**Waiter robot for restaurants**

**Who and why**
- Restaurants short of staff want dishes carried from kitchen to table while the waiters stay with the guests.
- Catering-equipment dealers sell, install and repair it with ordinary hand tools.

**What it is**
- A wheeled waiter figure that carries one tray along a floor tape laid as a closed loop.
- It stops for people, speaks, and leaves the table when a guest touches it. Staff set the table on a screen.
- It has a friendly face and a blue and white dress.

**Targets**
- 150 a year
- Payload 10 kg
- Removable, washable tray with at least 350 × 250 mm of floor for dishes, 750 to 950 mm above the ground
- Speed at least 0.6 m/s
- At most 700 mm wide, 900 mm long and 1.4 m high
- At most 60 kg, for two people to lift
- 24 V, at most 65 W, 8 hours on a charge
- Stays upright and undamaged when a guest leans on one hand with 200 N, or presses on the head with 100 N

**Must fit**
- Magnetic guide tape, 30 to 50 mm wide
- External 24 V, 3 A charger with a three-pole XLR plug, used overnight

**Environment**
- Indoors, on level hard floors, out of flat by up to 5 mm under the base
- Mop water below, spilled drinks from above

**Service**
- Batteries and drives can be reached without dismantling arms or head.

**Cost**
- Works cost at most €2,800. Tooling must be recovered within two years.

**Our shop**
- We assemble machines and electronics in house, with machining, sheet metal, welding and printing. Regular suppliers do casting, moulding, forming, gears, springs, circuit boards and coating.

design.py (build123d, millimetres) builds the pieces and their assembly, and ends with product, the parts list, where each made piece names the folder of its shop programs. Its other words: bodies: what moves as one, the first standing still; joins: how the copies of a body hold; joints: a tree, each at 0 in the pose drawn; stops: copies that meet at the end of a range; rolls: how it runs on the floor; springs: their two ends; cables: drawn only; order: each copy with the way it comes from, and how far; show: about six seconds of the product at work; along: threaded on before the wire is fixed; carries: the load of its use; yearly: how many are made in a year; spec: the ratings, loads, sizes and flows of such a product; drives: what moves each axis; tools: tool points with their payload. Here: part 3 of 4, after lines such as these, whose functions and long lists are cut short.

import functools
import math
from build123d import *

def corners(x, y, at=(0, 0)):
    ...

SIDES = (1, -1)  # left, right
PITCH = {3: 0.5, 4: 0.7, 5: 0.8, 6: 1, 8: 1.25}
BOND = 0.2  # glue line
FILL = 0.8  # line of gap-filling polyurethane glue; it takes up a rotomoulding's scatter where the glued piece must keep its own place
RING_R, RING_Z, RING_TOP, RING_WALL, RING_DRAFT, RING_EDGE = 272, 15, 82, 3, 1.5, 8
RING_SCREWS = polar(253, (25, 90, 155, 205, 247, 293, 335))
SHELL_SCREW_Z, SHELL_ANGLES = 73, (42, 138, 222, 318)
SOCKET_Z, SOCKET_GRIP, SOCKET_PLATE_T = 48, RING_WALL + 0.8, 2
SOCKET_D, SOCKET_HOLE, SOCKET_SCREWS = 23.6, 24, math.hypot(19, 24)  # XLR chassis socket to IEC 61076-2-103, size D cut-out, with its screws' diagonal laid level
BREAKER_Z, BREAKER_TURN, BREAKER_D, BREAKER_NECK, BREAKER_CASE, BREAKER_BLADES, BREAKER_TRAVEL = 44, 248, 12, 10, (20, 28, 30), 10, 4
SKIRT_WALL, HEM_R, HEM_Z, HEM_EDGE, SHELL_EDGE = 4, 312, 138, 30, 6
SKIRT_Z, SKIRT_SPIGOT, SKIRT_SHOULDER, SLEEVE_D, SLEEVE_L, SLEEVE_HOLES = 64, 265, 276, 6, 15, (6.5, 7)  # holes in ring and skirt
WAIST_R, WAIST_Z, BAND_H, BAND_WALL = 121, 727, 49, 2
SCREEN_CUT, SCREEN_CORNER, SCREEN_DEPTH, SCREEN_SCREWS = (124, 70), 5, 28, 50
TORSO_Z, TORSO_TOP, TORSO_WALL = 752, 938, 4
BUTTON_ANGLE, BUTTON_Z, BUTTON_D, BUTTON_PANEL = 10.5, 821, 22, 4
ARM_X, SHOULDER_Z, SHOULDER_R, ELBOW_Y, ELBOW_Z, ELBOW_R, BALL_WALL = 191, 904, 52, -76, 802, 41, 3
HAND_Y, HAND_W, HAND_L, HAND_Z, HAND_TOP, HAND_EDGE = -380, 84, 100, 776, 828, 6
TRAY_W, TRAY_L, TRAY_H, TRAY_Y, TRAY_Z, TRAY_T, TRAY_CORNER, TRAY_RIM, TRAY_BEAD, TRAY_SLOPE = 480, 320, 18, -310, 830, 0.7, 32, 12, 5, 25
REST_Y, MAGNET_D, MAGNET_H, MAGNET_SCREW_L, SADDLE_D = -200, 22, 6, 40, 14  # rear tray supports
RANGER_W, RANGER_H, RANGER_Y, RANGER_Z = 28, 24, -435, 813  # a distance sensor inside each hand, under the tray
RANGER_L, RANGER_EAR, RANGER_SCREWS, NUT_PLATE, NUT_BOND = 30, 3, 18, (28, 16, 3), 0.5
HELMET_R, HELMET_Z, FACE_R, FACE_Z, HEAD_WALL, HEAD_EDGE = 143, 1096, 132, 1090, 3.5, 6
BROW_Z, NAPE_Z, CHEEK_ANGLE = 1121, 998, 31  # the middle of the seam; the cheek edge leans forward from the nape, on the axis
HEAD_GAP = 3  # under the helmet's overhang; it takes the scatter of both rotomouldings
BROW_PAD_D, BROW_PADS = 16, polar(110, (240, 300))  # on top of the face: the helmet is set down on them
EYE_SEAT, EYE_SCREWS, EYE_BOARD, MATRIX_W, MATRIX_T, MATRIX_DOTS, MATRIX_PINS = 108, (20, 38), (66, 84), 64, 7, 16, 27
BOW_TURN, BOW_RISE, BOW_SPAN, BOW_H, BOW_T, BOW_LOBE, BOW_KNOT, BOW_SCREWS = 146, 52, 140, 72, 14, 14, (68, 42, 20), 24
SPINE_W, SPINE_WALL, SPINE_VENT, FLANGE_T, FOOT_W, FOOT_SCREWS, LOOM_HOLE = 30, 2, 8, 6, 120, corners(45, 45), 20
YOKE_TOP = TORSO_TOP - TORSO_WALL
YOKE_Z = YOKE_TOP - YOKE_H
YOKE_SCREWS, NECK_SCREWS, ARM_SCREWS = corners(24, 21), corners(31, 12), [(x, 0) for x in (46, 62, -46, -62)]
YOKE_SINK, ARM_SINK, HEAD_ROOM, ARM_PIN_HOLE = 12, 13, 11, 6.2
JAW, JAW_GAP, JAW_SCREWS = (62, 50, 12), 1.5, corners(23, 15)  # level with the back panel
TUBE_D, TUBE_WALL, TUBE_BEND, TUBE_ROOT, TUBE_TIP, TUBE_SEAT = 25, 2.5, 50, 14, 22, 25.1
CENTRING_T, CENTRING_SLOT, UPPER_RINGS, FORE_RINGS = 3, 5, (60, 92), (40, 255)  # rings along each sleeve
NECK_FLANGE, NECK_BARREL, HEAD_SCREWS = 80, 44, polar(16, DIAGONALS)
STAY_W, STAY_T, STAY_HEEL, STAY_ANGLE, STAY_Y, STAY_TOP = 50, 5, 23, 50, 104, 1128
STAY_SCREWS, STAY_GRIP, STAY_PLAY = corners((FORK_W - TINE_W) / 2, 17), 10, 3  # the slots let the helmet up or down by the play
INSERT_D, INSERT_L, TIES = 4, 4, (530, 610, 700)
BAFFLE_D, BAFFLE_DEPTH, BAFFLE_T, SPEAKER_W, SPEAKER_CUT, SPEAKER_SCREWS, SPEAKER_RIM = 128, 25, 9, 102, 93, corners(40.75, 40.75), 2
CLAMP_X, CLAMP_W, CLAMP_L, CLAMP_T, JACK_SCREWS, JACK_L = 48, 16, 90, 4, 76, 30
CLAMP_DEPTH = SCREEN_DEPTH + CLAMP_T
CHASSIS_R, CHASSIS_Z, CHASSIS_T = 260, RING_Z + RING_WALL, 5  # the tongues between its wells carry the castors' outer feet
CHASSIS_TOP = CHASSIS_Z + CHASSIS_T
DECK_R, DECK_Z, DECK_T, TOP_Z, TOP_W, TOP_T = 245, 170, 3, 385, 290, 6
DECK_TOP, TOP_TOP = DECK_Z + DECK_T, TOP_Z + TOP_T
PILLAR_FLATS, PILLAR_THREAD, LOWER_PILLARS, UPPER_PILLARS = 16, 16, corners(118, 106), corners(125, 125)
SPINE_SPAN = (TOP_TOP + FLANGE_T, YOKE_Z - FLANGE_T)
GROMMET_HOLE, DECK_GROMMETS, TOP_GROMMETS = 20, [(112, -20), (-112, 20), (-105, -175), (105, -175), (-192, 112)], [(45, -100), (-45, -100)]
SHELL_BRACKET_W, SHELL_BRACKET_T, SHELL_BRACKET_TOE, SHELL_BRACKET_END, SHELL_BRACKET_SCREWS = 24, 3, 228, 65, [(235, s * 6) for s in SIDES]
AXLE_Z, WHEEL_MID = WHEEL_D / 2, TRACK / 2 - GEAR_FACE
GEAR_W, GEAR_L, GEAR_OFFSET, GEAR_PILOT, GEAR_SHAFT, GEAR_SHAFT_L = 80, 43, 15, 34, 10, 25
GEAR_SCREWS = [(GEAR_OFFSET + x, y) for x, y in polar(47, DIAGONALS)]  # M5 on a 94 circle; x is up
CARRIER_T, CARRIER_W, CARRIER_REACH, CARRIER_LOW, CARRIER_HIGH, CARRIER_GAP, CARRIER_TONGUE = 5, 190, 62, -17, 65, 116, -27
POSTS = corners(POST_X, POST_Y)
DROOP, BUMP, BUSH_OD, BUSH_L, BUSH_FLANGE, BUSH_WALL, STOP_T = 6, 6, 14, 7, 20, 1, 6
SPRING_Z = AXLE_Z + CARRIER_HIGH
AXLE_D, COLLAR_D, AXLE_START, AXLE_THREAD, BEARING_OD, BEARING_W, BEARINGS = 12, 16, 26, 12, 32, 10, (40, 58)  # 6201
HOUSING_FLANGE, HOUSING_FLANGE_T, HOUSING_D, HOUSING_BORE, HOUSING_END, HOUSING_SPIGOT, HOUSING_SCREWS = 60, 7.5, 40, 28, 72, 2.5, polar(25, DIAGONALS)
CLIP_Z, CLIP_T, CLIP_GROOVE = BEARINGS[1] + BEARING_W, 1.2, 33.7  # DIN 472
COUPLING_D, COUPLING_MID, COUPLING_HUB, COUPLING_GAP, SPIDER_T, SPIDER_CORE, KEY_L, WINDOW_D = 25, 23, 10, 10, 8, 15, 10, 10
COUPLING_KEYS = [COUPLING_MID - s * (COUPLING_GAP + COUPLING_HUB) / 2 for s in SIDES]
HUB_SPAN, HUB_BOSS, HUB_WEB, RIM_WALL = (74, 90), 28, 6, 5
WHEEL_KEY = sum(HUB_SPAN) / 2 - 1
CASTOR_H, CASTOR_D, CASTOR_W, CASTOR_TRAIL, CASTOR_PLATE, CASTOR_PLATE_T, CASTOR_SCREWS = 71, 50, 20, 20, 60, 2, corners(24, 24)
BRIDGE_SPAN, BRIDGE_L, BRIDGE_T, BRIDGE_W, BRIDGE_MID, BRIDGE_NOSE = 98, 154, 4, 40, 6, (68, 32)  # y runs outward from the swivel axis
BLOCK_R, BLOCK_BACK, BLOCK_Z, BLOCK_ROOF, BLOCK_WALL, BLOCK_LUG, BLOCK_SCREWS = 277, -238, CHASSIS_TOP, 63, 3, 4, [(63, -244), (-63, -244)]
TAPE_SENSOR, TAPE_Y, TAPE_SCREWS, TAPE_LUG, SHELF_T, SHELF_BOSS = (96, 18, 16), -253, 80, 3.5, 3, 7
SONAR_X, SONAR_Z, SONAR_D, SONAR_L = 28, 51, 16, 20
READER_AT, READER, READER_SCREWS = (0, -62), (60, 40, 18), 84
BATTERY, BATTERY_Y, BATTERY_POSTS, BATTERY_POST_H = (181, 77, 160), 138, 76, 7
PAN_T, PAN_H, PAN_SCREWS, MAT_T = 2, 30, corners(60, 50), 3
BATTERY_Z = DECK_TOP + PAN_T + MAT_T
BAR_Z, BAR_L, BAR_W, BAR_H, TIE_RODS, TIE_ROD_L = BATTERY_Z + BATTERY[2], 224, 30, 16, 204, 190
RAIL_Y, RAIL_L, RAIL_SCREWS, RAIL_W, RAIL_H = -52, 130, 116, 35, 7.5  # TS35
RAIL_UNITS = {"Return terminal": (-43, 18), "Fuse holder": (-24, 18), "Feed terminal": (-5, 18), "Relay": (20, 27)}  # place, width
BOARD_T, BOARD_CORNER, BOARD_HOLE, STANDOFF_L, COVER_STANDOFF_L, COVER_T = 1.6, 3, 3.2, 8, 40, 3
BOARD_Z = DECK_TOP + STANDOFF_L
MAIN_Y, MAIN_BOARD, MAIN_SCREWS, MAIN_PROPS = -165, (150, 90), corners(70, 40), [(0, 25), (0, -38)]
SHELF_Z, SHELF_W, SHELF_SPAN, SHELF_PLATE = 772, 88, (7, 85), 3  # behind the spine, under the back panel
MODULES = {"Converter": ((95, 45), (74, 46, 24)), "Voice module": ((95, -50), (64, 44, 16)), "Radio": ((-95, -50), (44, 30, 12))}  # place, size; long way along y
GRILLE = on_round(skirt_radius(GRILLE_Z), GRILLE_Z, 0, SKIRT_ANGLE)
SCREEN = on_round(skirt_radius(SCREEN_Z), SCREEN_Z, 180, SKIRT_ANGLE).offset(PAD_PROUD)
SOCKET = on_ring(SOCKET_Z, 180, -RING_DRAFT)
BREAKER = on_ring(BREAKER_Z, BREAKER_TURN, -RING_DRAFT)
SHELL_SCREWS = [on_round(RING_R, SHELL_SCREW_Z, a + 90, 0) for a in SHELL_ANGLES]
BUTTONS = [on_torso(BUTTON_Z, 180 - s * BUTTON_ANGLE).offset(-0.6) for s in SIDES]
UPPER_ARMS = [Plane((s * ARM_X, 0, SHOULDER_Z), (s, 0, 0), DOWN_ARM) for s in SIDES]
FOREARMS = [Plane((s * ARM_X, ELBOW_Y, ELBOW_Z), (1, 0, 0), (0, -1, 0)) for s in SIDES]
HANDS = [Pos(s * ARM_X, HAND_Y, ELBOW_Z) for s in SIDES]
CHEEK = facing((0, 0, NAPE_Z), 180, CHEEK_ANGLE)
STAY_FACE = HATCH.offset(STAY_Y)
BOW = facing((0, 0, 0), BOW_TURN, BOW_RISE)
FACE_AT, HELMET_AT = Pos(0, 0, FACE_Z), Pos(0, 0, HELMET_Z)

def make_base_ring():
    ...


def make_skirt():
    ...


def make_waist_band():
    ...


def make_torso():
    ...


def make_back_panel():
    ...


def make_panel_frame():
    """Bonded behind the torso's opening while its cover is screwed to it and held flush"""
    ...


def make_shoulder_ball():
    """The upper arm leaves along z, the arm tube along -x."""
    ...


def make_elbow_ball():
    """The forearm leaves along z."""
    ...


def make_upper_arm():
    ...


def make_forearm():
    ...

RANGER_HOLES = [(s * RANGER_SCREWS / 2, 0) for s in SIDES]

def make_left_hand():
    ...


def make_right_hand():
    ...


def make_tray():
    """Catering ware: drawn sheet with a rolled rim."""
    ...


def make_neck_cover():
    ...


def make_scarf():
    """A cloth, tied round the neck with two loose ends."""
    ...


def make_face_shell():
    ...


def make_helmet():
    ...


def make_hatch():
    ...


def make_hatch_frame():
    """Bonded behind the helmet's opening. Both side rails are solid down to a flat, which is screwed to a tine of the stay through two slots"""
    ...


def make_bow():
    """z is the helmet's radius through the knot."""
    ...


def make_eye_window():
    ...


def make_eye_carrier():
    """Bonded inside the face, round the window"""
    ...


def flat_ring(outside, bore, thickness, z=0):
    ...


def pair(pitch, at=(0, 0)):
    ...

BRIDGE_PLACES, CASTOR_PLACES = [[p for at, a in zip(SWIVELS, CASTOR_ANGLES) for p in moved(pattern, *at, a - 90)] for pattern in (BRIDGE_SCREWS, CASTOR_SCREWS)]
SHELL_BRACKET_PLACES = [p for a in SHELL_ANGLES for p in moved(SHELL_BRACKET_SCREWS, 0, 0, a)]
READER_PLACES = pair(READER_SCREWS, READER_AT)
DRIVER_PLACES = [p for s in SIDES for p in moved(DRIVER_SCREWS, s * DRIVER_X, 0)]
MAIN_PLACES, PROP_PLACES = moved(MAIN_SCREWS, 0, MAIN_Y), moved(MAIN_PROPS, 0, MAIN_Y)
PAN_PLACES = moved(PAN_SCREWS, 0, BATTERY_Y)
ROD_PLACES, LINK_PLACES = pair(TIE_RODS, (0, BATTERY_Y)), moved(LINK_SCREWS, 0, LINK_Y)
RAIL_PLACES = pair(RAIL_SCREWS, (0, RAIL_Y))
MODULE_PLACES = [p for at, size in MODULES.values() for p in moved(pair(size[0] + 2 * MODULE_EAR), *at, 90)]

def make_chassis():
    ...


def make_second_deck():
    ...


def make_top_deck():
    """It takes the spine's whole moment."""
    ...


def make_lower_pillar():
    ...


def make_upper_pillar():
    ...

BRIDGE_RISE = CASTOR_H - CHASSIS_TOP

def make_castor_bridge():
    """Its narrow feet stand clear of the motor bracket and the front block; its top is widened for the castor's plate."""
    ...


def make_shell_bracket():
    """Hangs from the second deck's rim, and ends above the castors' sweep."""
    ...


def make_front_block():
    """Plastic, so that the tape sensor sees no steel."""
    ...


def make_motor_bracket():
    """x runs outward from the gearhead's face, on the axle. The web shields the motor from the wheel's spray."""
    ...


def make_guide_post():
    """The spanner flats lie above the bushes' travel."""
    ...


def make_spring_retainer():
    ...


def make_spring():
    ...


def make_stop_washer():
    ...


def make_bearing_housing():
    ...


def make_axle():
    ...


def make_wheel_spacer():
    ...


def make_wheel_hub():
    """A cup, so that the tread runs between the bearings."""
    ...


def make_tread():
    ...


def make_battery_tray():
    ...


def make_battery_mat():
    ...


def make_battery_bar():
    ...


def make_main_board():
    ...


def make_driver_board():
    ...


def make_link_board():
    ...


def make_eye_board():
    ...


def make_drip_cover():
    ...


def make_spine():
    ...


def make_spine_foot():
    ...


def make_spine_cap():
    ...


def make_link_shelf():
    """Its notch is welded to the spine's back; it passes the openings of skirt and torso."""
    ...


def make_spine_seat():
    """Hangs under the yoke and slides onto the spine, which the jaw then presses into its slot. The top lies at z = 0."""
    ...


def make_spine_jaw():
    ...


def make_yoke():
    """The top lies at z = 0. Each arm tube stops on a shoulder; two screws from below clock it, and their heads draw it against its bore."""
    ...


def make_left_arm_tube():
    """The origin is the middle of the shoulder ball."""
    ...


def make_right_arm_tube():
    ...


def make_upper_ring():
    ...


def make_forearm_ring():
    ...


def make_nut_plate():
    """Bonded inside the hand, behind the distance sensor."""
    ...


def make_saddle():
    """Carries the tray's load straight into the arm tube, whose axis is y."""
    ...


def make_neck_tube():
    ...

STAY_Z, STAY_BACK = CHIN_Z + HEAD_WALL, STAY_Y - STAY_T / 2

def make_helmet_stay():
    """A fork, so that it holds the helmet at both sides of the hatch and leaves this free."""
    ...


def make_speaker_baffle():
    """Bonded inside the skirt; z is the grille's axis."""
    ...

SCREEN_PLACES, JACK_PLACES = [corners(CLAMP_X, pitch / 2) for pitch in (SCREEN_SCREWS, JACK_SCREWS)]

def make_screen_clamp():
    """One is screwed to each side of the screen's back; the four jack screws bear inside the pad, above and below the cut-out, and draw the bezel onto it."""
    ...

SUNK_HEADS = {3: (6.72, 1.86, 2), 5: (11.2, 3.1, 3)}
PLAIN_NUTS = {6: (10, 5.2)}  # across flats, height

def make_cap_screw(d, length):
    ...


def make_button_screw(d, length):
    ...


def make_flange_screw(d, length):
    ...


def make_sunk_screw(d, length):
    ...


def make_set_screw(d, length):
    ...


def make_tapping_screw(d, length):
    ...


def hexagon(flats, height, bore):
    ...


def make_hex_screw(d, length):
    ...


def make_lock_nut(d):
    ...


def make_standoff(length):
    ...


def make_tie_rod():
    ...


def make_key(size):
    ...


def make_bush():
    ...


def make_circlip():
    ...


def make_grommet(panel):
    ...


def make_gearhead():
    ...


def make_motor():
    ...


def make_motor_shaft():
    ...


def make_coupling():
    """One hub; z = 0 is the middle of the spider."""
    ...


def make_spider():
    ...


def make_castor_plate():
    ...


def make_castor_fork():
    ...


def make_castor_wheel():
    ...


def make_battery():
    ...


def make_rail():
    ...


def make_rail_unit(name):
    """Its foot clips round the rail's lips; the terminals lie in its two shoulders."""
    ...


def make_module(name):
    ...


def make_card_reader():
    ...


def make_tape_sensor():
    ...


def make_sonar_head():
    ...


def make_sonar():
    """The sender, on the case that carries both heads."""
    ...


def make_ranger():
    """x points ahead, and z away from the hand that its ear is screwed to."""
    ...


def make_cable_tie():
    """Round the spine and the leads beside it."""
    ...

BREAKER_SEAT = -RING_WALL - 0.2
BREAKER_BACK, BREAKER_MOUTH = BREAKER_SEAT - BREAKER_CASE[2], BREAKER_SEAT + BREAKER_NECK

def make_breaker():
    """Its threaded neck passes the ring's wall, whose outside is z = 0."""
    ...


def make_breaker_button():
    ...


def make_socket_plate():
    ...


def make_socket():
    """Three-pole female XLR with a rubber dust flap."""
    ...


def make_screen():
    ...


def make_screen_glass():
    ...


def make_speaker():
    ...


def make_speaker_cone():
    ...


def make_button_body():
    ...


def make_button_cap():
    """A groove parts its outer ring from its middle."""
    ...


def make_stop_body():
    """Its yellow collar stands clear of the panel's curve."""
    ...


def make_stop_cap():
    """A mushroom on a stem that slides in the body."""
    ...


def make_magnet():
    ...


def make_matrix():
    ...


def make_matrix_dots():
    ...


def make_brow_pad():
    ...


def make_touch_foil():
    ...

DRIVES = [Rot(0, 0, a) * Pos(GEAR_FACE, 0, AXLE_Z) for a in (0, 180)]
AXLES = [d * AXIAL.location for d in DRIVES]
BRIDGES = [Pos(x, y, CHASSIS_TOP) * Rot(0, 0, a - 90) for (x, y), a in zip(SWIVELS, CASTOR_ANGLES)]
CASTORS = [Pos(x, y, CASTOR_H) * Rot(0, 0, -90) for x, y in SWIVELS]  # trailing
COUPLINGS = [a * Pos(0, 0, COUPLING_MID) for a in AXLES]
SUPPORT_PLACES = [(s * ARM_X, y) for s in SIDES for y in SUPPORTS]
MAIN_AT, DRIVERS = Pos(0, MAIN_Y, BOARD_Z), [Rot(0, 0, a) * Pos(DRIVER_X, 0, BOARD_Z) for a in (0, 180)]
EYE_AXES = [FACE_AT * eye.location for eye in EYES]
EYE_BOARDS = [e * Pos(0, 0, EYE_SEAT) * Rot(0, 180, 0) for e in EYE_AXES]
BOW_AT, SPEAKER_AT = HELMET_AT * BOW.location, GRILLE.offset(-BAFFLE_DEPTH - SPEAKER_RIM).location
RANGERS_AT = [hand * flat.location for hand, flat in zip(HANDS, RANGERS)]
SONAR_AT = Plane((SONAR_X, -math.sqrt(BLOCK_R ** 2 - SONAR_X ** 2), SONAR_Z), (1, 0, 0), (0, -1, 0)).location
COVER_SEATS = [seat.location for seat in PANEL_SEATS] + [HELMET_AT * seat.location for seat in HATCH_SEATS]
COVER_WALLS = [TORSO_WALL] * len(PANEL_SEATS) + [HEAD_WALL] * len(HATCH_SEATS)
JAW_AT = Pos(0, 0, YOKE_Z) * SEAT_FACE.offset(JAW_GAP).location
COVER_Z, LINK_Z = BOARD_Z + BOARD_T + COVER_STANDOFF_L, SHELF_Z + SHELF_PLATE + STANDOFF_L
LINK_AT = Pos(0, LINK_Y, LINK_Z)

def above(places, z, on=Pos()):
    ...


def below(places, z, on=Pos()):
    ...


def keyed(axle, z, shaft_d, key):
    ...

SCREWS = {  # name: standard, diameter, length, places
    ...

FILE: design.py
    "Castor screw": ("ISO7380", 6, 16, above(CASTOR_PLACES, CASTOR_H + BRIDGE_T)),
    "Bridge screw": ("ISO4762", 4, 8, above(BRIDGE_PLACES, CHASSIS_TOP + BRIDGE_T)),
    "Chassis screw": ("ISO4762", 4, 8, above(READER_PLACES, CHASSIS_TOP + 3) + above(BLOCK_SCREWS, CHASSIS_TOP + BLOCK_LUG)),
    "Bracket screw": ("ISO4762", 4, 8, above(SHELL_BRACKET_PLACES, DECK_TOP + SHELL_BRACKET_T)),
    "Ring screw": ("ISO7380", 4, 8, below(RING_SCREWS, RING_Z)),
    "Shell screw": ("ISO7380", 4, 20, [p.location for p in SHELL_SCREWS]),
    "Gearhead screw": ("ISO4762", 5, 16, [p for a in AXLES for p in above(GEAR_SCREWS, CARRIER_T, a)]),
    "Housing screw": ("ISO4762", 4, 12, [p for a in AXLES for p in above(HOUSING_SCREWS, CARRIER_T + HOUSING_FLANGE_T, a)]),
    "Set screw": ("ISO4026", 4, 6, [keyed(a, z, GEAR_SHAFT, 3) * Pos(0, 0, 9) for a in AXLES for z in COUPLING_KEYS]),
    "Wheel screw": ("ISO4762", 5, 12, [a * Pos(0, 0, HUB_SPAN[1] + 1.5) for a in AXLES]),
    "Deck screw": ("ISO7380", 4, 12, above(PAN_PLACES, DECK_TOP + PAN_T) + above(RAIL_PLACES, DECK_TOP + 1)),
    "Board screw": ("ISO7380", 3, 6, above(DRIVER_PLACES + PROP_PLACES, BOARD_Z + BOARD_T) + above(LINK_PLACES, LINK_Z + BOARD_T)),
    "Module screw": ("ISO7380", 3, 8, above(MODULE_PLACES, TOP_TOP + 2)),
    "Drip cover screw": ("ISO7380", 3, 8, above(MAIN_PLACES, COVER_Z + COVER_T)),
    "Foot screw": ("ISO4762", 8, 25, above(FOOT_SCREWS, SPINE_SPAN[0])),
    "Yoke screw": ("ISO4762", 6, 50, above(YOKE_SCREWS, YOKE_TOP - YOKE_SINK)),
    "Jaw screw": ("ISO4762", 6, 25, above(JAW_SCREWS, JAW[2], JAW_AT)),
    "Arm screw": ("ISO4762", 6, 35, below(ARM_SCREWS, SHOULDER_Z - TUBE_D / 2)),
    "Neck screw": ("ISO4762", 5, 20, above(NECK_SCREWS, TORSO_TOP + FLANGE_T)),
    "Head screw": ("ISO4762", 4, 16, above(HEAD_SCREWS, STAY_Z + STAY_T)),
    "Stay screw": ("ISO7380-2", 4, 16, above(STAY_SCREWS, STAY_GRIP, HELMET_AT * STAY_FACE.location)),
    "Cover screw": ("ISO10642", 3, 10, [p * Pos(0, 0, -0.2) for p in COVER_SEATS]),
    "Magnet screw": ("ISO10642", 5, MAGNET_SCREW_L, above(SUPPORT_PLACES, TRAY_Z - 0.2)),
    "Screen screw": ("ISO4762", 4, 10, below(SCREEN_PLACES, -CLAMP_DEPTH, SCREEN.location)),
    "Jack screw": ("ISO4017", 4, JACK_L, below(JACK_PLACES, -SKIRT_WALL - 0.03 - JACK_L, SCREEN.location)),
    "Speaker screw": ("TAPPING", 3.9, 9.5, below(SPEAKER_SCREWS, 0, SPEAKER_AT)),
    "Eye screw": ("TAPPING", 2.9, 9.5, [p for e in EYE_BOARDS for p in above(corners(*EYE_SCREWS), BOARD_T, e)]),
    "Bow screw": ("TAPPING", 2.9, 13, below(pair(BOW_SCREWS), HELMET_R - HEAD_WALL - 0.8, BOW_AT)),
    "Sensor screw": ("TAPPING", 2.9, 9.5, below(pair(TAPE_SCREWS, (0, TAPE_Y)), BLOCK_Z + TAPE_SENSOR[2] - TAPE_LUG)),
    "Ranger screw": ("ISO7380", 3, 10, [p for r in RANGERS_AT for p in above(RANGER_HOLES, RANGER_EAR, r)]),
    "Socket screw": ("ISO7380", 3, 10, above(pair(SOCKET_SCREWS), 3, SOCKET.location)),
}


def screws(name):
    standard, d, length, places = SCREWS[name]
    maker = {"ISO4762": make_cap_screw, "ISO7380": make_button_screw, "ISO7380-2": make_flange_screw, "ISO10642": make_sunk_screw,
             "ISO4026": make_set_screw, "ISO4017": make_hex_screw, "TAPPING": make_tapping_screw}[standard]
    return copies(maker(d, length), places)


def copies(piece, places):
    return [place * piece for place in places]


if __name__ == "__main__":
    bush_places = above(POSTS, SPRING_Z) + below(POSTS, AXLE_Z + CARRIER_LOW)
    bearing_places = [a * Pos(0, 0, z) for a in AXLES for z in BEARINGS]
    shoulder_places, elbow_places = [p.location for p in UPPER_ARMS], [p.location for p in FOREARMS]
    button_body, button_cap = make_button_body(), make_button_cap()
    assembly = Compound(children=[
        Pos(0, 0, CHASSIS_Z) * make_chassis(),  # Chassis-1
        Pos(0, 0, DECK_Z) * make_second_deck(),  # Second deck-1
        Pos(0, 0, TOP_Z) * make_top_deck(),  # Top deck-1
        *copies(make_lower_pillar(), above(LOWER_PILLARS, CHASSIS_TOP)),  # Lower pillar
        *copies(make_upper_pillar(), above(UPPER_PILLARS, DECK_TOP)),  # Upper pillar
        *copies(make_grommet(DECK_T), above(DECK_GROMMETS, DECK_TOP)),  # Grommet
        *copies(make_grommet(TOP_T), above(TOP_GROMMETS, TOP_TOP)),  # Thick grommet
        *copies(make_shell_bracket(), [Pos(0, 0, DECK_TOP) * Rot(0, 0, a) for a in SHELL_ANGLES]),  # Shell bracket
        *copies(make_castor_bridge(), BRIDGES),  # Castor bridge
        *copies(make_castor_plate(), [b * Pos(0, 0, BRIDGE_RISE) for b in BRIDGES]),  # Castor plate
        *copies(make_castor_fork(), CASTORS),  # Castor fork
        *copies(make_castor_wheel(), CASTORS),  # Castor wheel
        *copies(make_lock_nut(6), below(CASTOR_PLACES, CASTOR_H - CASTOR_PLATE_T)),  # Castor nut
        *copies(make_guide_post(), above(POSTS, CHASSIS_TOP)),  # Guide post
        *copies(make_stop_washer(), above(POSTS, CHASSIS_TOP) + above(POSTS, SPRING_Z + BUSH_WALL)),  # Stop washer
        *copies(make_spring(), above(POSTS, SPRING_Z)),  # Spring
        *copies(make_spring_retainer(), above(POSTS, DECK_Z)),  # Spring retainer
        *copies(make_motor_bracket(), DRIVES),  # Motor bracket
        *copies(make_bush(), bush_places),  # Bush
        *copies(make_gearhead(), AXLES),  # Gearhead
        *copies(make_motor(), AXLES),  # Motor
        *copies(make_motor_shaft(), AXLES),  # Motor shaft
        *copies(make_coupling(), [c * Rot(0, a, 0) for c in COUPLINGS for a in (0, 180)]),  # Coupling
        *copies(make_spider(), COUPLINGS),  # Coupling spider

        *copies(make_key(3), [keyed(a, z, GEAR_SHAFT, 3) for a in AXLES for z in COUPLING_KEYS]),  # Coupling key
        *copies(make_bearing_housing(), AXLES),  # Bearing housing
        *copies(flat_ring(BEARING_OD, 19, BEARING_W), bearing_places),  # Bearing outer ring
        *copies(flat_ring(18.4, AXLE_D, BEARING_W), bearing_places),  # Bearing inner ring
        *copies(make_circlip(), [a * Pos(0, 0, CLIP_Z) for a in AXLES]),  # Circlip
        *copies(make_axle(), AXLES),  # Axle
        *copies(make_wheel_spacer(), [a * Pos(0, 0, CLIP_Z) for a in AXLES]),  # Wheel spacer
        *copies(make_key(4), [keyed(a, WHEEL_KEY, AXLE_D, 4) for a in AXLES]),  # Wheel key
        *copies(make_wheel_hub(), AXLES),  # Wheel hub
        *copies(make_tread(), AXLES),  # Tread
        *copies(flat_ring(20, 5.3, 1.5), [a * Pos(0, 0, HUB_SPAN[1]) for a in AXLES]),  # Wheel washer
        Pos() * make_front_block(),  # Front block-1
        Pos(0, TAPE_Y, BLOCK_Z) * make_tape_sensor(),  # Tape sensor-1
        SONAR_AT * make_sonar(),  # Sonar-1
        SONAR_AT * Pos(-2 * SONAR_X, 0, 0) * make_sonar_head(),  # Sonar receiver-1
        Pos(*READER_AT, CHASSIS_TOP) * make_card_reader(),  # Card reader-1
        Pos(0, BATTERY_Y, DECK_TOP) * make_battery_tray(),  # Battery tray-1
        Pos(0, BATTERY_Y, DECK_TOP + PAN_T) * make_battery_mat(),  # Battery mat-1
        *copies(make_battery(), [Pos(0, BATTERY_Y - s * BATTERY[1] / 2, BATTERY_Z) for s in SIDES]),  # Battery
        Pos(0, BATTERY_Y, BAR_Z) * make_battery_bar(),  # Battery bar-1
        *copies(make_tie_rod(), above(ROD_PLACES, DECK_Z - 9 + TIE_ROD_L)),  # Tie rod
        *copies(make_lock_nut(6), below(ROD_PLACES, DECK_Z) + above(ROD_PLACES, BAR_Z + PAN_T)),  # Tie nut
        *copies(hexagon(*PLAIN_NUTS[6], 6), above(ROD_PLACES, DECK_TOP)),  # Rod nut
        Pos(0, RAIL_Y, DECK_TOP) * make_rail(),  # Rail-1
        *copies(make_lock_nut(4), below(PAN_PLACES + RAIL_PLACES, DECK_Z)),  # Deck nut
        Pos(RAIL_UNITS["Fuse holder"][0], RAIL_Y, DECK_TOP) * make_rail_unit("Fuse holder"),  # Fuse holder-1
        Pos(RAIL_UNITS["Feed terminal"][0], RAIL_Y, DECK_TOP) * make_rail_unit("Feed terminal"),  # Feed terminal-1
        Pos(RAIL_UNITS["Relay"][0], RAIL_Y, DECK_TOP) * make_rail_unit("Relay"),  # Relay-1
        Pos(RAIL_UNITS["Return terminal"][0], RAIL_Y, DECK_TOP) * make_rail_unit("Return terminal"),  # Return terminal-1
        *copies(make_standoff(STANDOFF_L), above(DRIVER_PLACES + PROP_PLACES + MAIN_PLACES, DECK_TOP) + above(LINK_PLACES, SHELF_Z + SHELF_PLATE)),  # Standoff
        *copies(make_driver_board(), DRIVERS),  # Driver board
        MAIN_AT * make_main_board(),  # Main board-1
        *copies(make_standoff(COVER_STANDOFF_L), above(MAIN_PLACES, BOARD_Z + BOARD_T)),  # Long standoff
        Pos(0, MAIN_Y, COVER_Z) * make_drip_cover(),  # Drip cover-1
        Pos(*MODULES["Converter"][0], TOP_TOP) * Rot(0, 0, 90) * make_module("Converter"),  # Converter-1
        Pos(*MODULES["Voice module"][0], TOP_TOP) * Rot(0, 0, 90) * make_module("Voice module"),  # Voice module-1
        Pos(*MODULES["Radio"][0], TOP_TOP) * Rot(0, 0, 90) * make_module("Radio"),  # Radio-1
        Pos(0, 0, TOP_TOP) * make_spine_foot(),  # Spine foot-1
        Pos(0, 0, SPINE_SPAN[0]) * make_spine(),  # Spine-1
        Pos(0, 0, SPINE_SPAN[1]) * make_spine_cap(),  # Spine cap-1
        *copies(make_cable_tie(), [Pos(0, 0, z) for z in TIES]),  # Cable tie
        *copies(make_lock_nut(8), below(FOOT_SCREWS, TOP_Z)),  # Foot nut
        Pos(0, 0, SHELF_Z) * make_link_shelf(),  # Link shelf-1
        LINK_AT * make_link_board(),  # Link board-1
        Pos(0, 0, YOKE_Z) * make_spine_seat(),  # Spine seat-1
        JAW_AT * make_spine_jaw(),  # Spine jaw-1
        Pos(0, 0, YOKE_TOP) * make_yoke(),  # Yoke-1
        Pos() * make_base_ring(),  # Base ring-1
        SOCKET.location * make_socket(),  # Charging socket-1
        SOCKET.offset(-SOCKET_GRIP - SOCKET_PLATE_T).location * make_socket_plate(),  # Socket plate-1
        BREAKER.location * make_breaker(),  # Breaker-1
        BREAKER.location * make_breaker_button(),  # Breaker button-1
        BREAKER.location * hexagon(15, 3, BREAKER_D),  # Breaker nut-1
        *copies(flat_ring(SLEEVE_D, 4.2, SLEEVE_L, -SLEEVE_L), [p.location for p in SHELL_SCREWS]),  # Shell sleeve
        Pos() * make_skirt(),  # Skirt-1
        GRILLE.location * make_speaker_baffle(),  # Speaker baffle-1
        SPEAKER_AT * make_speaker(),  # Speaker-1
        SPEAKER_AT * make_speaker_cone(),  # Speaker cone-1
        SCREEN.location * make_screen(),  # Screen-1
        SCREEN.location * make_screen_glass(),  # Screen glass-1
        *copies(make_screen_clamp(), above(pair(2 * CLAMP_X), -CLAMP_DEPTH, SCREEN.location)),  # Screen clamp
        Pos(0, 0, WAIST_Z) * make_waist_band(),  # Waist band-1
        Pos() * make_torso(),  # Torso-1
        Pos() * make_panel_frame(),  # Panel frame-1
        Pos() * make_back_panel(),  # Back panel-1
        BUTTONS[0].location * button_body,  # Power button-1
        BUTTONS[0].location * button_cap,  # Power button cap-1
        BUTTONS[0].offset(-BUTTON_PANEL - 3).location * hexagon(25, 3, BUTTON_D),  # Power button nut-1
        BUTTONS[1].location * make_stop_body(),  # Stop button-1
        BUTTONS[1].location * make_stop_cap(),  # Stop button cap-1
        BUTTONS[1].offset(-BUTTON_PANEL - 3).location * hexagon(25, 3, BUTTON_D),  # Stop button nut-1
        *copies(flat_ring(INSERT_D, 3, INSERT_L, -INSERT_L), [p * Pos(0, 0, -wall - FILL - BOND) for p, wall in zip(COVER_SEATS, COVER_WALLS)]),  # Insert
        Pos(ARM_X, 0, SHOULDER_Z) * make_left_arm_tube(),  # Left arm tube-1
        Pos(-ARM_X, 0, SHOULDER_Z) * make_right_arm_tube(),  # Right arm tube-1
        *copies(make_shoulder_ball(), shoulder_places),  # Shoulder ball
        *copies(make_upper_arm(), shoulder_places),  # Upper arm
        *copies(make_upper_ring(), [p * Pos(0, 0, z) for p in shoulder_places for z in UPPER_RINGS]),  # Upper ring
        *copies(make_elbow_ball(), elbow_places),  # Elbow ball
        *copies(make_forearm(), elbow_places),  # Forearm
        *copies(make_forearm_ring(), [p * Pos(0, 0, z) * Rot(0, 0, a) for p, a in zip(elbow_places, (0, 180)) for z in FORE_RINGS]),  # Forearm ring
        HANDS[0] * make_left_hand(),  # Left hand-1
        HANDS[1] * make_right_hand(),  # Right hand-1
        *copies(make_ranger(), RANGERS_AT),  # Ranger
        *copies(make_nut_plate(), [r * Pos(0, 0, -BALL_WALL - NUT_BOND - NUT_PLATE[2]) for r in RANGERS_AT]),  # Nut plate
        *copies(make_saddle(), above(SUPPORT_PLACES, ELBOW_Z)),  # Saddle
        *copies(make_magnet(), above(SUPPORT_PLACES, TRAY_Z - MAGNET_H)),  # Magnet
        Pos(0, TRAY_Y, TRAY_Z) * make_tray(),  # Tray-1
        Pos(0, 0, TORSO_TOP) * make_neck_tube(),  # Neck tube-1
        Pos(0, 0, TORSO_TOP) * make_neck_cover(),  # Neck cover-1
        Pos(0, 0, TORSO_TOP) * make_scarf(),  # Scarf-1
        FACE_AT * make_face_shell(),  # Face-1
        *copies(make_brow_pad(), above(BROW_PADS, BROW_Z - HEAD_GAP / 2)),  # Brow pad
        *copies(make_eye_window(), EYE_AXES),  # Eye window
        *copies(make_eye_carrier(), EYE_AXES),  # Eye carrier
        *copies(make_eye_board(), EYE_BOARDS),  # Eye board
        *copies(make_matrix(), [e * Pos(0, 0, EYE_SEAT) for e in EYE_AXES]),  # LED matrix
        *copies(make_matrix_dots(), [e * Pos(0, 0, EYE_SEAT) for e in EYE_AXES]),  # LED dots
        Pos(0, 0, STAY_Z) * make_helmet_stay(),  # Helmet stay-1
        HELMET_AT * make_helmet(),  # Helmet-1
        HELMET_AT * make_hatch_frame(),  # Hatch frame-1
        HELMET_AT * make_hatch(),  # Hatch-1
        HELMET_AT * make_touch_foil(),  # Touch foil-1
        BOW_AT * make_bow(),  # Bow-1
        *screws("Pillar screw"),  # Pillar screw
        *screws("Post screw"),  # Post screw
        *screws("Castor screw"),  # Castor screw
        *screws("Bridge screw"),  # Bridge screw
        *screws("Chassis screw"),  # Chassis screw
        *screws("Bracket screw"),  # Bracket screw
        *screws("Ring screw"),  # Ring screw
        *screws("Shell screw"),  # Shell screw
        *screws("Gearhead screw"),  # Gearhead screw
        *screws("Housing screw"),  # Housing screw
        *screws("Set screw"),  # Set screw
        *screws("Wheel screw"),  # Wheel screw
        *screws("Deck screw"),  # Deck screw
        *screws("Board screw"),  # Board screw
        *screws("Module screw"),  # Module screw
        *screws("Drip cover screw"),  # Drip cover screw
        *screws("Foot screw"),  # Foot screw
        *screws("Yoke screw"),  # Yoke screw
        *screws("Jaw screw"),  # Jaw screw
        *screws("Arm screw"),  # Arm screw
        *screws("Neck screw"),  # Neck screw
        *screws("Head screw"),  # Head screw
        *screws("Stay screw"),  # Stay screw
        *screws("Cover screw"),  # Cover screw
        *screws("Magnet screw"),  # Magnet screw
        *screws("Screen screw"),  # Screen screw
        *screws("Jack screw"),  # Jack screw
        *screws("Speaker screw"),  # Speaker screw
        *screws("Eye screw"),  # Eye screw
        *screws("Bow screw"),  # Bow screw
        *screws("Sensor screw"),  # Sensor screw
        *screws("Ranger screw"),  # Ranger screw
        *screws("Socket screw"),  # Socket screw
    ])


# ---------------------------------------------------------------- the product

BLUE, WHITE, FRAME_COAT = "#141ea0 paint", "white paint", "dark grey paint"
STEEL, ALUMINIUM = "mild steel S235", "aluminium 6061-T6"
# The nylon is flamed and primed wherever it is painted or glued
MADE = [  # material, finish, pieces
    ("PA6", BLUE, ["Skirt", "Torso", "Helmet", "Shoulder ball", "Elbow ball", "Left hand", "Right hand"]),
    ("PA6", WHITE, ["Face"]),
    ("ABS", WHITE, ["Base ring", "Upper arm", "Forearm", "Neck cover"]),
    ("ABS", "white plastic", ["Upper ring", "Forearm ring"]),
    ("aluminium 5052-H32", WHITE, ["Waist band"]),
    ("aluminium 5052-H32", "aluminium", ["Top deck"]),
    ("PA12", BLUE, ["Back panel", "Hatch"]),
    ("resin", BLUE, ["Bow"]),
    ("PA12", "black paint", ["Front block", "Eye carrier"]),
    ("PA12", "grey plastic", ["Panel frame", "Hatch frame", "Speaker baffle", "Saddle"]),
    ("acrylic", "#400808 clear", ["Eye window"]),
    ("acrylic", "clear", ["Drip cover"]),
    (STEEL, FRAME_COAT, ["Chassis", "Second deck", "Battery tray", "Battery bar", "Spine", "Spine foot", "Spine cap", "Link shelf"]),
    (STEEL, "zinc steel", ["Castor bridge", "Motor bracket", "Shell bracket", "Helmet stay", "Screen clamp", "Nut plate", "Left arm tube", "Right arm tube"]),
    ("free-cutting steel 11SMnPb30", "zinc steel", ["Lower pillar", "Upper pillar", "Wheel spacer"]),
    ("hardened shaft steel", "chrome", ["Guide post"]),
    ("steel C45", "blackened steel", ["Axle"]),
    (ALUMINIUM, "aluminium", ["Bearing housing", "Wheel hub", "Yoke", "Spine seat", "Spine jaw", "Neck tube"]),
    ("acetal (POM)", "white plastic", ["Spring retainer"]),
    ("spring steel", "blackened steel", ["Spring"]),
    ("TPU", "#c8551e plastic", ["Tread"]),
    ("rubber", "black rubber", ["Stop washer", "Battery mat"]),
    ("FR4", "green", ["Main board", "Driver board", "Link board", "Eye board"]),
]


def thread(d, start, end, male=False, pitch=None):
    return {"male": male, "d": d, "pitch": pitch or PITCH[d], "from": list(start), "to": list(end)}


def unit(name, material, finish, grams, **more):
    return {"bought": name, "material": material, "finish": finish, "grams": grams, **more}


def standoff(length, grams):
    return unit(f"brass standoff M3 x {length}, male and female", "brass", "brass", grams, threads=[thread(3, (0, 0, 0), (0, 0, -6), True), thread(3, (0, 0, length), (0, 0, length - 6))])


def button(name, sold_as, cap, material="stainless steel 304", finish="stainless steel", cap_grams=5):
    return {name: unit(sold_as, material, finish, 29, threads=[thread(BUTTON_D, (0, 0, 0), (0, 0, -16), True, 1)]),
            f"{name} cap": unit(sold_as, material, cap, cap_grams),
            f"{name} nut": unit(sold_as, "nickel brass", "nickel", 5, threads=[thread(BUTTON_D, (0, 0, 0), (0, 0, 3), pitch=1)])}


GEAR_MOTOR = "DC gear motor 80 frame, 24 V 30 W, 25:1 spur gearbox, 120 rpm, 1.9 N m, encoder"
CASTOR = "swivel castor, top plate 60 x 60, 50 x 20 polyurethane, 50 kg"
SONAR = "ultrasonic distance sensor with separate sender and receiver, 16 mm, beam 110 x 60 deg, 0.03 to 3 m, 5 V"
PANEL_BREAKER = "panel circuit breaker with splash-proof push-on push-off button, one pole, 10 A, 50 V DC"
TOUCH_SCREEN, SPEAKER, MATRIX = "touch screen 4.3 inch, serial RS-232, 24 V 4 W", "loudspeaker 4 inch with square flange, 8 ohm 15 W", "LED dot matrix 16 x 16, 64 mm, red, 5 V 1 W"
BOUGHT = {
    "Gearhead": unit(GEAR_MOTOR, "aluminium and steel", "aluminium", 550, threads=[thread(5, (x, y, 0), (x, y, -12)) for x, y in GEAR_SCREWS]),
    "Motor": unit(GEAR_MOTOR, "steel", "black paint", 1050),
    "Motor shaft": unit(GEAR_MOTOR, "steel C45", "steel", 22),
    "Coupling": unit("jaw coupling hub 25, keyed bore 10, 5 N m", "aluminium", "aluminium", 13, threads=[thread(4, *[(0, r, COUPLING_KEYS[0] - COUPLING_MID) for r in (COUPLING_D / 2, 6.4)])]),
    "Coupling spider": unit("spider for jaw coupling 25, 92 Shore A", "TPU", "orange plastic", 2),
    "Coupling key": unit("parallel key DIN6885 A 3 x 3 x 10, steel C45", "steel C45", "bright steel", 0.7),
    "Wheel key": unit("parallel key DIN6885 A 4 x 4 x 10, steel C45", "steel C45", "bright steel", 1.2),
    "Bearing inner ring": {"bought": "BEARING 6201"},
    "Bearing outer ring": {"bought": "BEARING 6201"},
    "Circlip": unit("bore circlip DIN 472 32 x 1.2, groove 33.7 x 1.3", "spring steel", "blackened spring steel", 2.3, flexible=True),
    "Wheel washer": unit("penny washer M5 x 20", "zinc steel", "zinc steel", 3.4),
    "Bush": unit("flanged composite bush 12 x 14 x 7, flange 20", "mild steel strip with sintered bronze and PTFE lining", "tin-plated steel", 3.3),
    "Castor plate": unit(CASTOR, "zinc steel", "zinc steel", 86),
    "Castor fork": unit(CASTOR, "zinc steel", "zinc steel", 95),
    "Castor wheel": unit(CASTOR, "rubber", "grey", 35),
    "Castor nut": {"bought": "ISO7040 M6"},
    "Deck nut": {"bought": "ISO10511 M4"},
    "Socket plate": unit("M3 fixing plate for a size D chassis socket", "zinc steel", "zinc steel", 6, threads=[thread(3, (x, y, 0), (x, y, SOCKET_PLATE_T)) for x, y in pair(SOCKET_SCREWS)]),
    "Shell sleeve": unit("spacer sleeve M4, 6 x 4.2 x 15", "stainless steel 304", "stainless steel", 1.7),
    "Tie nut": {"bought": "ISO7040 M6"},
    "Rod nut": {"bought": "ISO4032 M6"},  # with the tie nut below it clamps the rod to the deck, so that this neither drops nor turns when the bar comes off
    "Foot nut": {"bought": "ISO7040 M8"},
    "Tie rod": {"bought": f"ROD M6x{TIE_ROD_L}"},
    "Insert": {"bought": "INSERT M3x4"},
    "Standoff": standoff(STANDOFF_L, 1.8),
    "Long standoff": standoff(COVER_STANDOFF_L, 9),
    "Grommet": unit("push-in rubber grommet with a tapered lip, hole 20, bore 15, panel 3", "rubber", "black rubber", 2.2, flexible=True),
    "Thick grommet": unit("push-in rubber grommet with a tapered lip, hole 20, bore 15, panel 6", "rubber", "black rubber", 2.7, flexible=True),
    "Cable tie": unit("nylon cable tie 200 x 4.8, cut off", "PA6", "black plastic", 1, flexible=True),
    "Battery": unit("sealed lead-acid battery 12 V 22 Ah, 181 x 77 x 167, M5 terminals", "ABS", "black plastic", 6300),
    "Rail": unit("DIN rail TS35 x 7.5, 130 long", "zinc steel", "zinc steel", 45),
    "Fuse holder": unit("DIN rail clip-on fuse holder 10 x 38 with 15 A fuse", "PA6", "white plastic", 60),
    "Breaker": unit(PANEL_BREAKER, "PA6", "black plastic", 26, threads=[thread(BREAKER_D, (0, 0, BREAKER_MOUTH), (0, 0, BREAKER_SEAT), True, 1)]),
    "Breaker button": unit(PANEL_BREAKER, "PA6", "black plastic", 1),
    "Breaker nut": unit(PANEL_BREAKER, "nickel brass", "nickel", 2, threads=[thread(BREAKER_D, (0, 0, 0), (0, 0, 3), pitch=1)]),
    "Feed terminal": unit("DIN rail clip-on distribution terminal, 24 V, 32 A", "PA6", "red plastic", 45),
    "Relay": unit("relay 24 V coil, 16 A contact, in a DIN rail clip-on socket", "PA6", "blue plastic", 95),
    "Return terminal": unit("DIN rail clip-on distribution terminal, 0 V, 32 A", "PA6", "grey plastic", 45),
    "Converter": unit("DC-DC converter 24 V to 12 V, 3 A, potted", "aluminium", "aluminium", 110),
    "Voice module": unit("serial voice module with 10 W amplifier, 12 V", "ABS", "black plastic", 45),
    "Radio": unit("2.4 GHz remote control receiver, 5 V", "ABS", "black plastic", 18),
    "Tape sensor": unit("magnetic guide sensor, 8 points, 24 V, with a 0 to 10 V output and a PNP switch output", "ABS", "black plastic", 70),
    "Sonar": unit(SONAR, "aluminium", "grey paint", 18),
    "Sonar receiver": unit(SONAR, "aluminium", "black paint", 5),
    "Card reader": unit("RFID floor card reader 125 kHz, 5 V", "ABS", "black plastic", 50),
    "Ranger": unit("infrared distance sensor, 0.1 to 1.5 m, 5 V", "ABS", "black plastic", 20),
    "Brow pad": unit(f"self-adhesive rubber bumper {BROW_PAD_D} x {HEAD_GAP}", "rubber", "black rubber", 0.7),
    "Touch foil": unit("capacitive touch sensor foil 70 mm with its chip, self-adhesive, 5 V", "copper", "copper", 5),
    "Charging socket": unit("XLR charging socket, female, 3 poles, 5 A, for a 24 hole, with rubber flap", "PA6", "black plastic", 20),
    "Screen": unit(TOUCH_SCREEN, "ABS", "black plastic", 230, threads=[thread(4, (x, y, -SCREEN_DEPTH), (x, y, 8 - SCREEN_DEPTH)) for x, y in SCREEN_PLACES]),
    "Screen glass": unit(TOUCH_SCREEN, "glass", "#c8f4f4 plastic", 20),
    "Speaker": unit(SPEAKER, "zinc steel", "zinc steel", 267),
    "Speaker cone": unit(SPEAKER, "paper", "black paper", 5, flexible=True),
    "LED matrix": unit(MATRIX, "PBT", "black plastic", 28),
    "LED dots": unit(MATRIX, "epoxy", "#ff1818 plastic", 4),
    **button("Power button", "latching push button for a 22 hole, 5 A, green lamp 24 V", "#70e0b0 plastic"),
    **button("Stop button", "emergency stop button to IEC 60947-5-5, red mushroom 40 on a yellow collar, latching, turned to release, for a 22 hole, 30 deep, normally closed",
             "red plastic", "PA6", "yellow plastic", 15),
    "Magnet": unit("rubber-coated pot magnet 22 x 6, countersunk for M5", "neodymium and steel", "black rubber", 12),
    "Tray": unit("catering tray 480 x 320 x 18 with rolled rim", "stainless steel 430", "polished stainless steel", 1000),
    "Scarf": unit("silk scarf 500 x 500, rolled to a band and knotted", "fabric", "#c8323c fabric", 20),
    **{name: {"bought": f"{standard} {'' if standard == 'TAPPING' else 'M'}{d}x{length}"} for name, (standard, d, length, _) in SCREWS.items()},
}
# Threaded to the head, so that it holds in both walls of the arm tube
BOUGHT["Magnet screw"] = unit(f"countersunk socket screw M5 x {MAGNET_SCREW_L}, fully threaded", "stainless steel 304", "stainless steel", 6,
                              threads=[thread(5, (0, 0, -SUNK_HEADS[5][1]), (0, 0, -MAGNET_SCREW_L), True)])
for name, grams in (("Post screw", 3), ("Stay screw", 2)):
    _, d, length, _ = SCREWS[name]
    BOUGHT[name] = unit(f"flanged button head screw ISO 7380-2, M{d} x {length}", "zinc steel", "zinc steel", grams, threads=[thread(d, (0, 0, 0), (0, 0, -length), True)])
BOUGHT["Cover screw"]["finish"], BOUGHT["Shell screw"]["finish"], BOUGHT["Socket screw"]["finish"] = BLUE, WHITE, "blackened steel"


def each(name, *numbers):
    return [f"{name}-{n}" for n in numbers]


def share(name, k, count):
    """The k-th lot of so many copies."""
    return each(name, *range(k * count + 1, (k + 1) * count + 1))


def way(place, local=(0, 0, 1)):
    """A direction of a placed piece, in the product."""
    return [round(v, 4) for v in (place * Pos(local)).position - place.position]


def point(place, x=0, y=0, z=0):
    return (place * Pos(x, y, z)).position


def put(names, direction=None, travel=None, **more):
    step = {"put": [names] if isinstance(names, str) else names, **more}
    return {**step, "from": list(direction), "travel": travel} if direction else step


def drive_in(name, *numbers):
    """Steps that put screws in along their own axes; those that stand parallel go in one step."""
    length, places, steps = SCREWS[name][2], SCREWS[name][3], {}
    for n in numbers or range(1, len(places) + 1):
        steps.setdefault(tuple(way(places[n - 1])), []).append(f"{name}-{n}")
    return [put(names, direction, length + 8) for direction, names in steps.items()]


def lot(k, count):
    return range(k * count + 1, (k + 1) * count + 1)


def scaled(direction, length):
    return [v * length for v in direction]


TOP, UNDER, FRONT, REAR = (0, 0, 1), (0, 0, -1), (0, -1, 0), (0, 1, 0)
SIDE_NAMES = ("left", "right")
CASTOR_NAMES = [f"{end} {side}" for end in ("front", "rear") for side in SIDE_NAMES]


def drive_steps(k):
    n, side, out, inward, across = k + 1, SIDE_NAMES[k], way(AXLES[k]), way(AXLES[k], UNDER), way(AXLES[k], REAR)
    return [
        {"group": f"{side} axle", "steps": [
            put(f"Axle-{n}"),
            put([f"Bearing inner ring-{2 * n - 1}", f"Bearing outer ring-{2 * n - 1}"], inward, 30),
            put([f"Bearing inner ring-{2 * n}", f"Bearing outer ring-{2 * n}"], out, 40),
            put(f"Coupling key-{2 * n}", across, 15), put(f"Coupling-{2 * n}", inward, 20), *drive_in("Set screw", 2 * n)]},
        {"group": f"{side} wheel", "steps": [put(f"Wheel hub-{n}"), put(f"Tread-{n}", inward, 40)]},
        {"group": f"{side} drive", "steps": [
            put(f"Motor bracket-{n}"), put(share("Bush", k, 2), TOP, 15), put(share("Bush", k + 2, 2), UNDER, 15),
            put([f"Gearhead-{n}", f"Motor-{n}", f"Motor shaft-{n}"], inward, 40), *drive_in("Gearhead screw", *lot(k, 4)),
            put(f"Coupling key-{2 * n - 1}", across, 100), put(f"Coupling-{2 * n - 1}", out, 60), *drive_in("Set screw", 2 * n - 1), put(f"Coupling spider-{n}", out, 60),
            put(f"Bearing housing-{n}", out, 70), *drive_in("Housing screw", *lot(k, 4)),
            put(f"@{side} axle", out, 60), put(f"Circlip-{n}", out, 30),
            put(f"Wheel spacer-{n}", out, 30), put(f"Wheel key-{n}", across, 20),
            put(f"@{side} wheel", out, 70), put(f"Wheel washer-{n}", out, 10), *drive_in("Wheel screw", n)]}]


def castor_steps(k):
    n = k + 1
    nuts = [put(f"Castor nut-{i}", path=[scaled(UNDER, 10.5), scaled(way(BRIDGES[k], (0, math.copysign(1, y), 0)), 70)]) for i, (_, y) in zip(lot(k, 4), CASTOR_SCREWS)]
    return {"group": f"{CASTOR_NAMES[k]} castor", "steps": [
        put(f"Castor bridge-{n}"), put([f"Castor plate-{n}", f"Castor fork-{n}", f"Castor wheel-{n}"], UNDER, 70), *drive_in("Castor screw", *lot(k, 4)), *nuts]}


def hand_steps(k):
    side, to_middle = SIDE_NAMES[k], [SIDES[k] * (HAND_W / 2 - 5), 0, ELBOW_Z - RANGER_Z]
    return {"group": f"{side} hand", "steps": [put(f"{side.title()} hand-1"), put(f"Nut plate-{k + 1}", path=[to_middle, scaled(REAR, 80)])]}


def arm_steps(k):
    n, side = k + 1, SIDE_NAMES[k]
    tube = f"{side.title()} arm tube-1"
    return {"group": f"{side} arm", "steps": [
        put(tube), *[put(names, along=tube) for names in (f"Elbow ball-{n}", share("Upper ring", k, 2), f"Upper arm-{n}", f"Shoulder ball-{n}")],
        put(f"Forearm ring-{2 * n - 1}", FRONT, 300), put(f"Forearm ring-{2 * n}", FRONT, 90), put(f"Forearm-{n}", FRONT, 310), put(f"@{side} hand", FRONT, 80),
        put(share("Saddle", k, 2), TOP, 30), put(share("Magnet", k, 2), TOP, 20), *drive_in("Magnet screw", *lot(k, 2)),
        put(f"Ranger-{n}", way(RANGERS_AT[k]), 20), *drive_in("Ranger screw", *lot(k, 2))]}


def eye_steps(k):
    n, inward = k + 1, way(EYE_AXES[k], UNDER)
    out_of_face = [scaled(inward, 4), [0, 40, -20], [-SIDES[k] * 40, 0, -10], scaled(CHEEK.z_dir, 200)]
    return [put(f"Eye window-{n}", path=out_of_face), put(f"@{SIDE_NAMES[k]} eye", path=out_of_face)]


def insert_steps(k):
    return [put(f"Insert-{n}", way(COVER_SEATS[n - 1]), 10) for n in lot(k, 4)]


def button_steps(name, seat):
    return [put([f"{name}-1", f"{name} cap-1"], seat.z_dir, 40), put(f"{name} nut-1", -seat.z_dir, 35)]


OUT_OF_HELMET = scaled(-CHEEK.z_dir, 220)
ORDER = [
    *drive_steps(0), *drive_steps(1), *[castor_steps(k) for k in range(4)],
    {"group": "front block", "steps": [put("Front block-1"), put("Tape sensor-1", UNDER, 25), *drive_in("Sensor screw"), put(["Sonar-1", "Sonar receiver-1"], REAR, 45)]},
    *[{"group": f"{side} tie rod", "steps": [put(f"Tie rod-{n}"), put(f"Rod nut-{n}", UNDER, 25)]} for n, side in enumerate(SIDE_NAMES, 1)],
    {"group": "second deck", "steps": [
        put("Second deck-1"), put(share("Grommet", 0, len(DECK_GROMMETS)), TOP, 15), put(share("Upper pillar", 0, 4), TOP, 20), *drive_in("Pillar screw", *lot(1, 4)),
        *[put(f"@{side} tie rod", TOP, 230) for side in SIDE_NAMES], put(share("Tie nut", 0, 2), UNDER, 20),
        put("Battery tray-1", TOP, 230), put("Rail-1", TOP, 230), *drive_in("Deck screw"), put(share("Deck nut", 0, 6), UNDER, 15), put("Battery mat-1", TOP, 230),
        *[put(f"{name}-1", (1, 0, 0), 320) for name in RAIL_UNITS],
        put(share("Standoff", 0, 14), TOP, 230), put(each("Driver board", 1, 2) + ["Main board-1"], TOP, 230), *drive_in("Board screw", *lot(0, 10)),
        put(share("Long standoff", 0, 4), TOP, 230), put("Drip cover-1", TOP, 230), *drive_in("Drip cover screw")]},
    {"group": "spine", "steps": [put("Spine-1"), put("Spine foot-1", UNDER, 20), put("Spine cap-1", TOP, 20), put("Link shelf-1", REAR, 20)]},
    {"group": "top deck", "steps": [
        put("Top deck-1"), put(each("Thick grommet", 1, 2), TOP, 15), put([f"{name}-1" for name in MODULES], TOP, 30), *drive_in("Module screw"),
        put("@spine", TOP, 40), *drive_in("Foot screw"), put(share("Foot nut", 0, 4), UNDER, 25),
        put(each("Standoff", 15, 16, 17, 18), TOP, 20), put("Link board-1", TOP, 120), *drive_in("Board screw", 11, 12, 13, 14)]},
    {"group": "speaker", "steps": [put("Speaker baffle-1"), put(["Speaker-1", "Speaker cone-1"], -GRILLE.z_dir, 20), *drive_in("Speaker screw")]},
    {"group": "skirt", "steps": [
        put("Skirt-1"), put(["Screen-1", "Screen glass-1"], SCREEN.z_dir, 50), put(each("Screen clamp", 1, 2), path=[scaled(-SCREEN.z_dir, 40), scaled(UNDER, 700)]), *drive_in("Screen screw"), *drive_in("Jack screw"),
        put("@speaker", path=[scaled(-GRILLE.z_dir, 40), scaled(UNDER, 700)])]},
    {"group": "panel frame", "steps": [put("Panel frame-1"), *insert_steps(0)]},
    {"group": "torso", "steps": [put("Torso-1"), put("@panel frame", path=[scaled(FRONT, 125), scaled(UNDER, 140)]), put("Waist band-1", UNDER, 40)]},
    {"group": "back panel", "steps": [put("Back panel-1"), *button_steps("Power button", BUTTONS[0]), *button_steps("Stop button", BUTTONS[1])]},
    hand_steps(0), hand_steps(1), arm_steps(0), arm_steps(1),
    *[{"group": f"{SIDE_NAMES[k]} eye", "steps": [
        put(f"Eye board-{k + 1}"), put([f"LED matrix-{k + 1}", f"LED dots-{k + 1}"], way(EYE_AXES[k]), 15),
        put(f"Eye carrier-{k + 1}", way(EYE_AXES[k]), 20), *drive_in("Eye screw", *lot(k, 4))]} for k in (0, 1)],
    {"group": "face", "steps": [put("Face-1"), *eye_steps(0), *eye_steps(1), put(each("Brow pad", 1, 2), TOP, 10)]},
    {"group": "hatch frame", "steps": [put("Hatch frame-1"), *insert_steps(1)]},
    {"group": "helmet", "steps": [
        put("Helmet-1"), put("Bow-1", BOW.z_dir, 40), *drive_in("Bow screw"), put("Touch foil-1", path=[scaled(UNDER, 140), OUT_OF_HELMET]),
        put("@hatch frame", path=[[0, -110, -12], OUT_OF_HELMET])]},
    {"group": "upper body", "steps": [
        put("Yoke-1"), put("Spine seat-1", UNDER, 20), *drive_in("Yoke screw"), put("@torso", TOP, 200),
        put("@left arm", (1, 0, 0), 170), put("@right arm", (-1, 0, 0), 170), *drive_in("Arm screw"),
        put("Neck tube-1", TOP, 30), *drive_in("Neck screw"), put("Neck cover-1", TOP, 40), put("@face", TOP, 30),
        put("Helmet stay-1", path=[scaled(TOP, 30), scaled(CHEEK.z_dir, 200)]), *drive_in("Head screw"),
        put("@helmet", CHEEK.z_dir, 200), *drive_in("Stay screw"), put("Hatch-1", REAR, 50), *drive_in("Cover screw", *lot(1, 4))]},
    put("Chassis-1"), put("Base ring-1", UNDER, 90), *drive_in("Ring screw"),
    put("Charging socket-1", SOCKET.z_dir, 35), put("Socket plate-1", -SOCKET.z_dir, 25), *drive_in("Socket screw"),
    put(["Breaker-1", "Breaker button-1"], -BREAKER.z_dir, 25), put("Breaker nut-1", BREAKER.z_dir, 20),
    put("Card reader-1", TOP, 80), put("@front block", path=[scaled(REAR, 14), scaled(TOP, 80)]), *drive_in("Chassis screw"),

    *[put(f"@{name} castor", TOP, 100) for name in CASTOR_NAMES], *drive_in("Bridge screw"),
    put(share("Lower pillar", 0, 4) + share("Guide post", 0, 4), TOP, 80), *drive_in("Pillar screw", *lot(0, 4)), *drive_in("Post screw", *lot(0, 4)),
    put(share("Stop washer", 0, 4), TOP, 160), put("@left drive", TOP, 180), put("@right drive", TOP, 180),
    put(share("Stop washer", 1, 4), TOP, 60), put(share("Spring", 0, 4), TOP, 60), put(share("Spring retainer", 0, 4), TOP, 50),
    put("@second deck", TOP, 30), *drive_in("Pillar screw", *lot(2, 4)), *drive_in("Post screw", *lot(1, 4)),
    put(share("Shell bracket", 0, 4), TOP, 330), *drive_in("Bracket screw"),
    put("Battery-1", TOP, 220), put("Battery-2", TOP, 220), put("Battery bar-1", TOP, 60), put(share("Tie nut", 1, 2), TOP, 50),
    put("@top deck", TOP, 30), *drive_in("Pillar screw", *lot(3, 4)), put(share("Cable tie", 0, len(TIES)), in_place="tied"),
    # These last steps, undone with the breaker off and the link board's plugs drawn, bare the batteries, boards and drives; no limb or head comes apart
    put("@skirt", TOP, 900), *[put(f"Shell sleeve-{n}", seat.z_dir, 25) for n, seat in enumerate(SHELL_SCREWS, 1)], *drive_in("Shell screw"),
    put("@upper body", TOP, 170), put("Spine jaw-1", REAR, 160), *drive_in("Jaw screw"),
    put("@back panel", REAR, 70), *drive_in("Cover screw", *lot(0, 4)),
    put("Scarf-1", in_place="tied"), put("Tray-1", FRONT, 330),
]

BODIES, JOINTS, STOPS, SPRINGS = {"frame": ["Chassis-1"]}, [], [], []
JOINS = [["Spine-1", "Spine foot-1", "weld"], ["Spine-1", "Spine cap-1", "weld"], ["Spine-1", "Link shelf-1", "weld"],  # MIG all round, at the cap ground flush
         ["Spine jaw-1", "Spine-1", "clamp"], ["Spine seat-1", "Spine-1", "clamp"],
         ["Speaker baffle-1", "Skirt-1", "glue"], ["Panel frame-1", "Torso-1", "glue"], ["Hatch frame-1", "Helmet-1", "glue"], ["Touch foil-1", "Helmet-1", "glue"],
         *[[pad, "Face-1", "glue"] for pad in each("Brow pad", 1, 2)], ["Sonar-1", "Front block-1", "glue"], ["Sonar receiver-1", "Front block-1", "glue"],
         ["Scarf-1", "Neck cover-1", "tie"], ["Waist band-1", "Torso-1", "glue"], ["Neck cover-1", "Torso-1", "glue"],
         *[[grommet, "Second deck-1", "snap"] for grommet in share("Grommet", 0, len(DECK_GROMMETS))], *[[grommet, "Top deck-1", "snap"] for grommet in share("Thick grommet", 0, 2)],
         *[[tie, "Spine-1", "tie"] for tie in share("Cable tie", 0, len(TIES))],
         *[[f"{name}-1", "Rail-1", "clamp"] for name in RAIL_UNITS], *[["Tray-1", magnet, "magnet"] for magnet in share("Magnet", 0, 4)],
         *[[insert, frame, "press"] for k, frame in enumerate(("Panel frame-1", "Hatch frame-1")) for insert in share("Insert", k, 4)]]  # knurled, and melted in with a hot tip
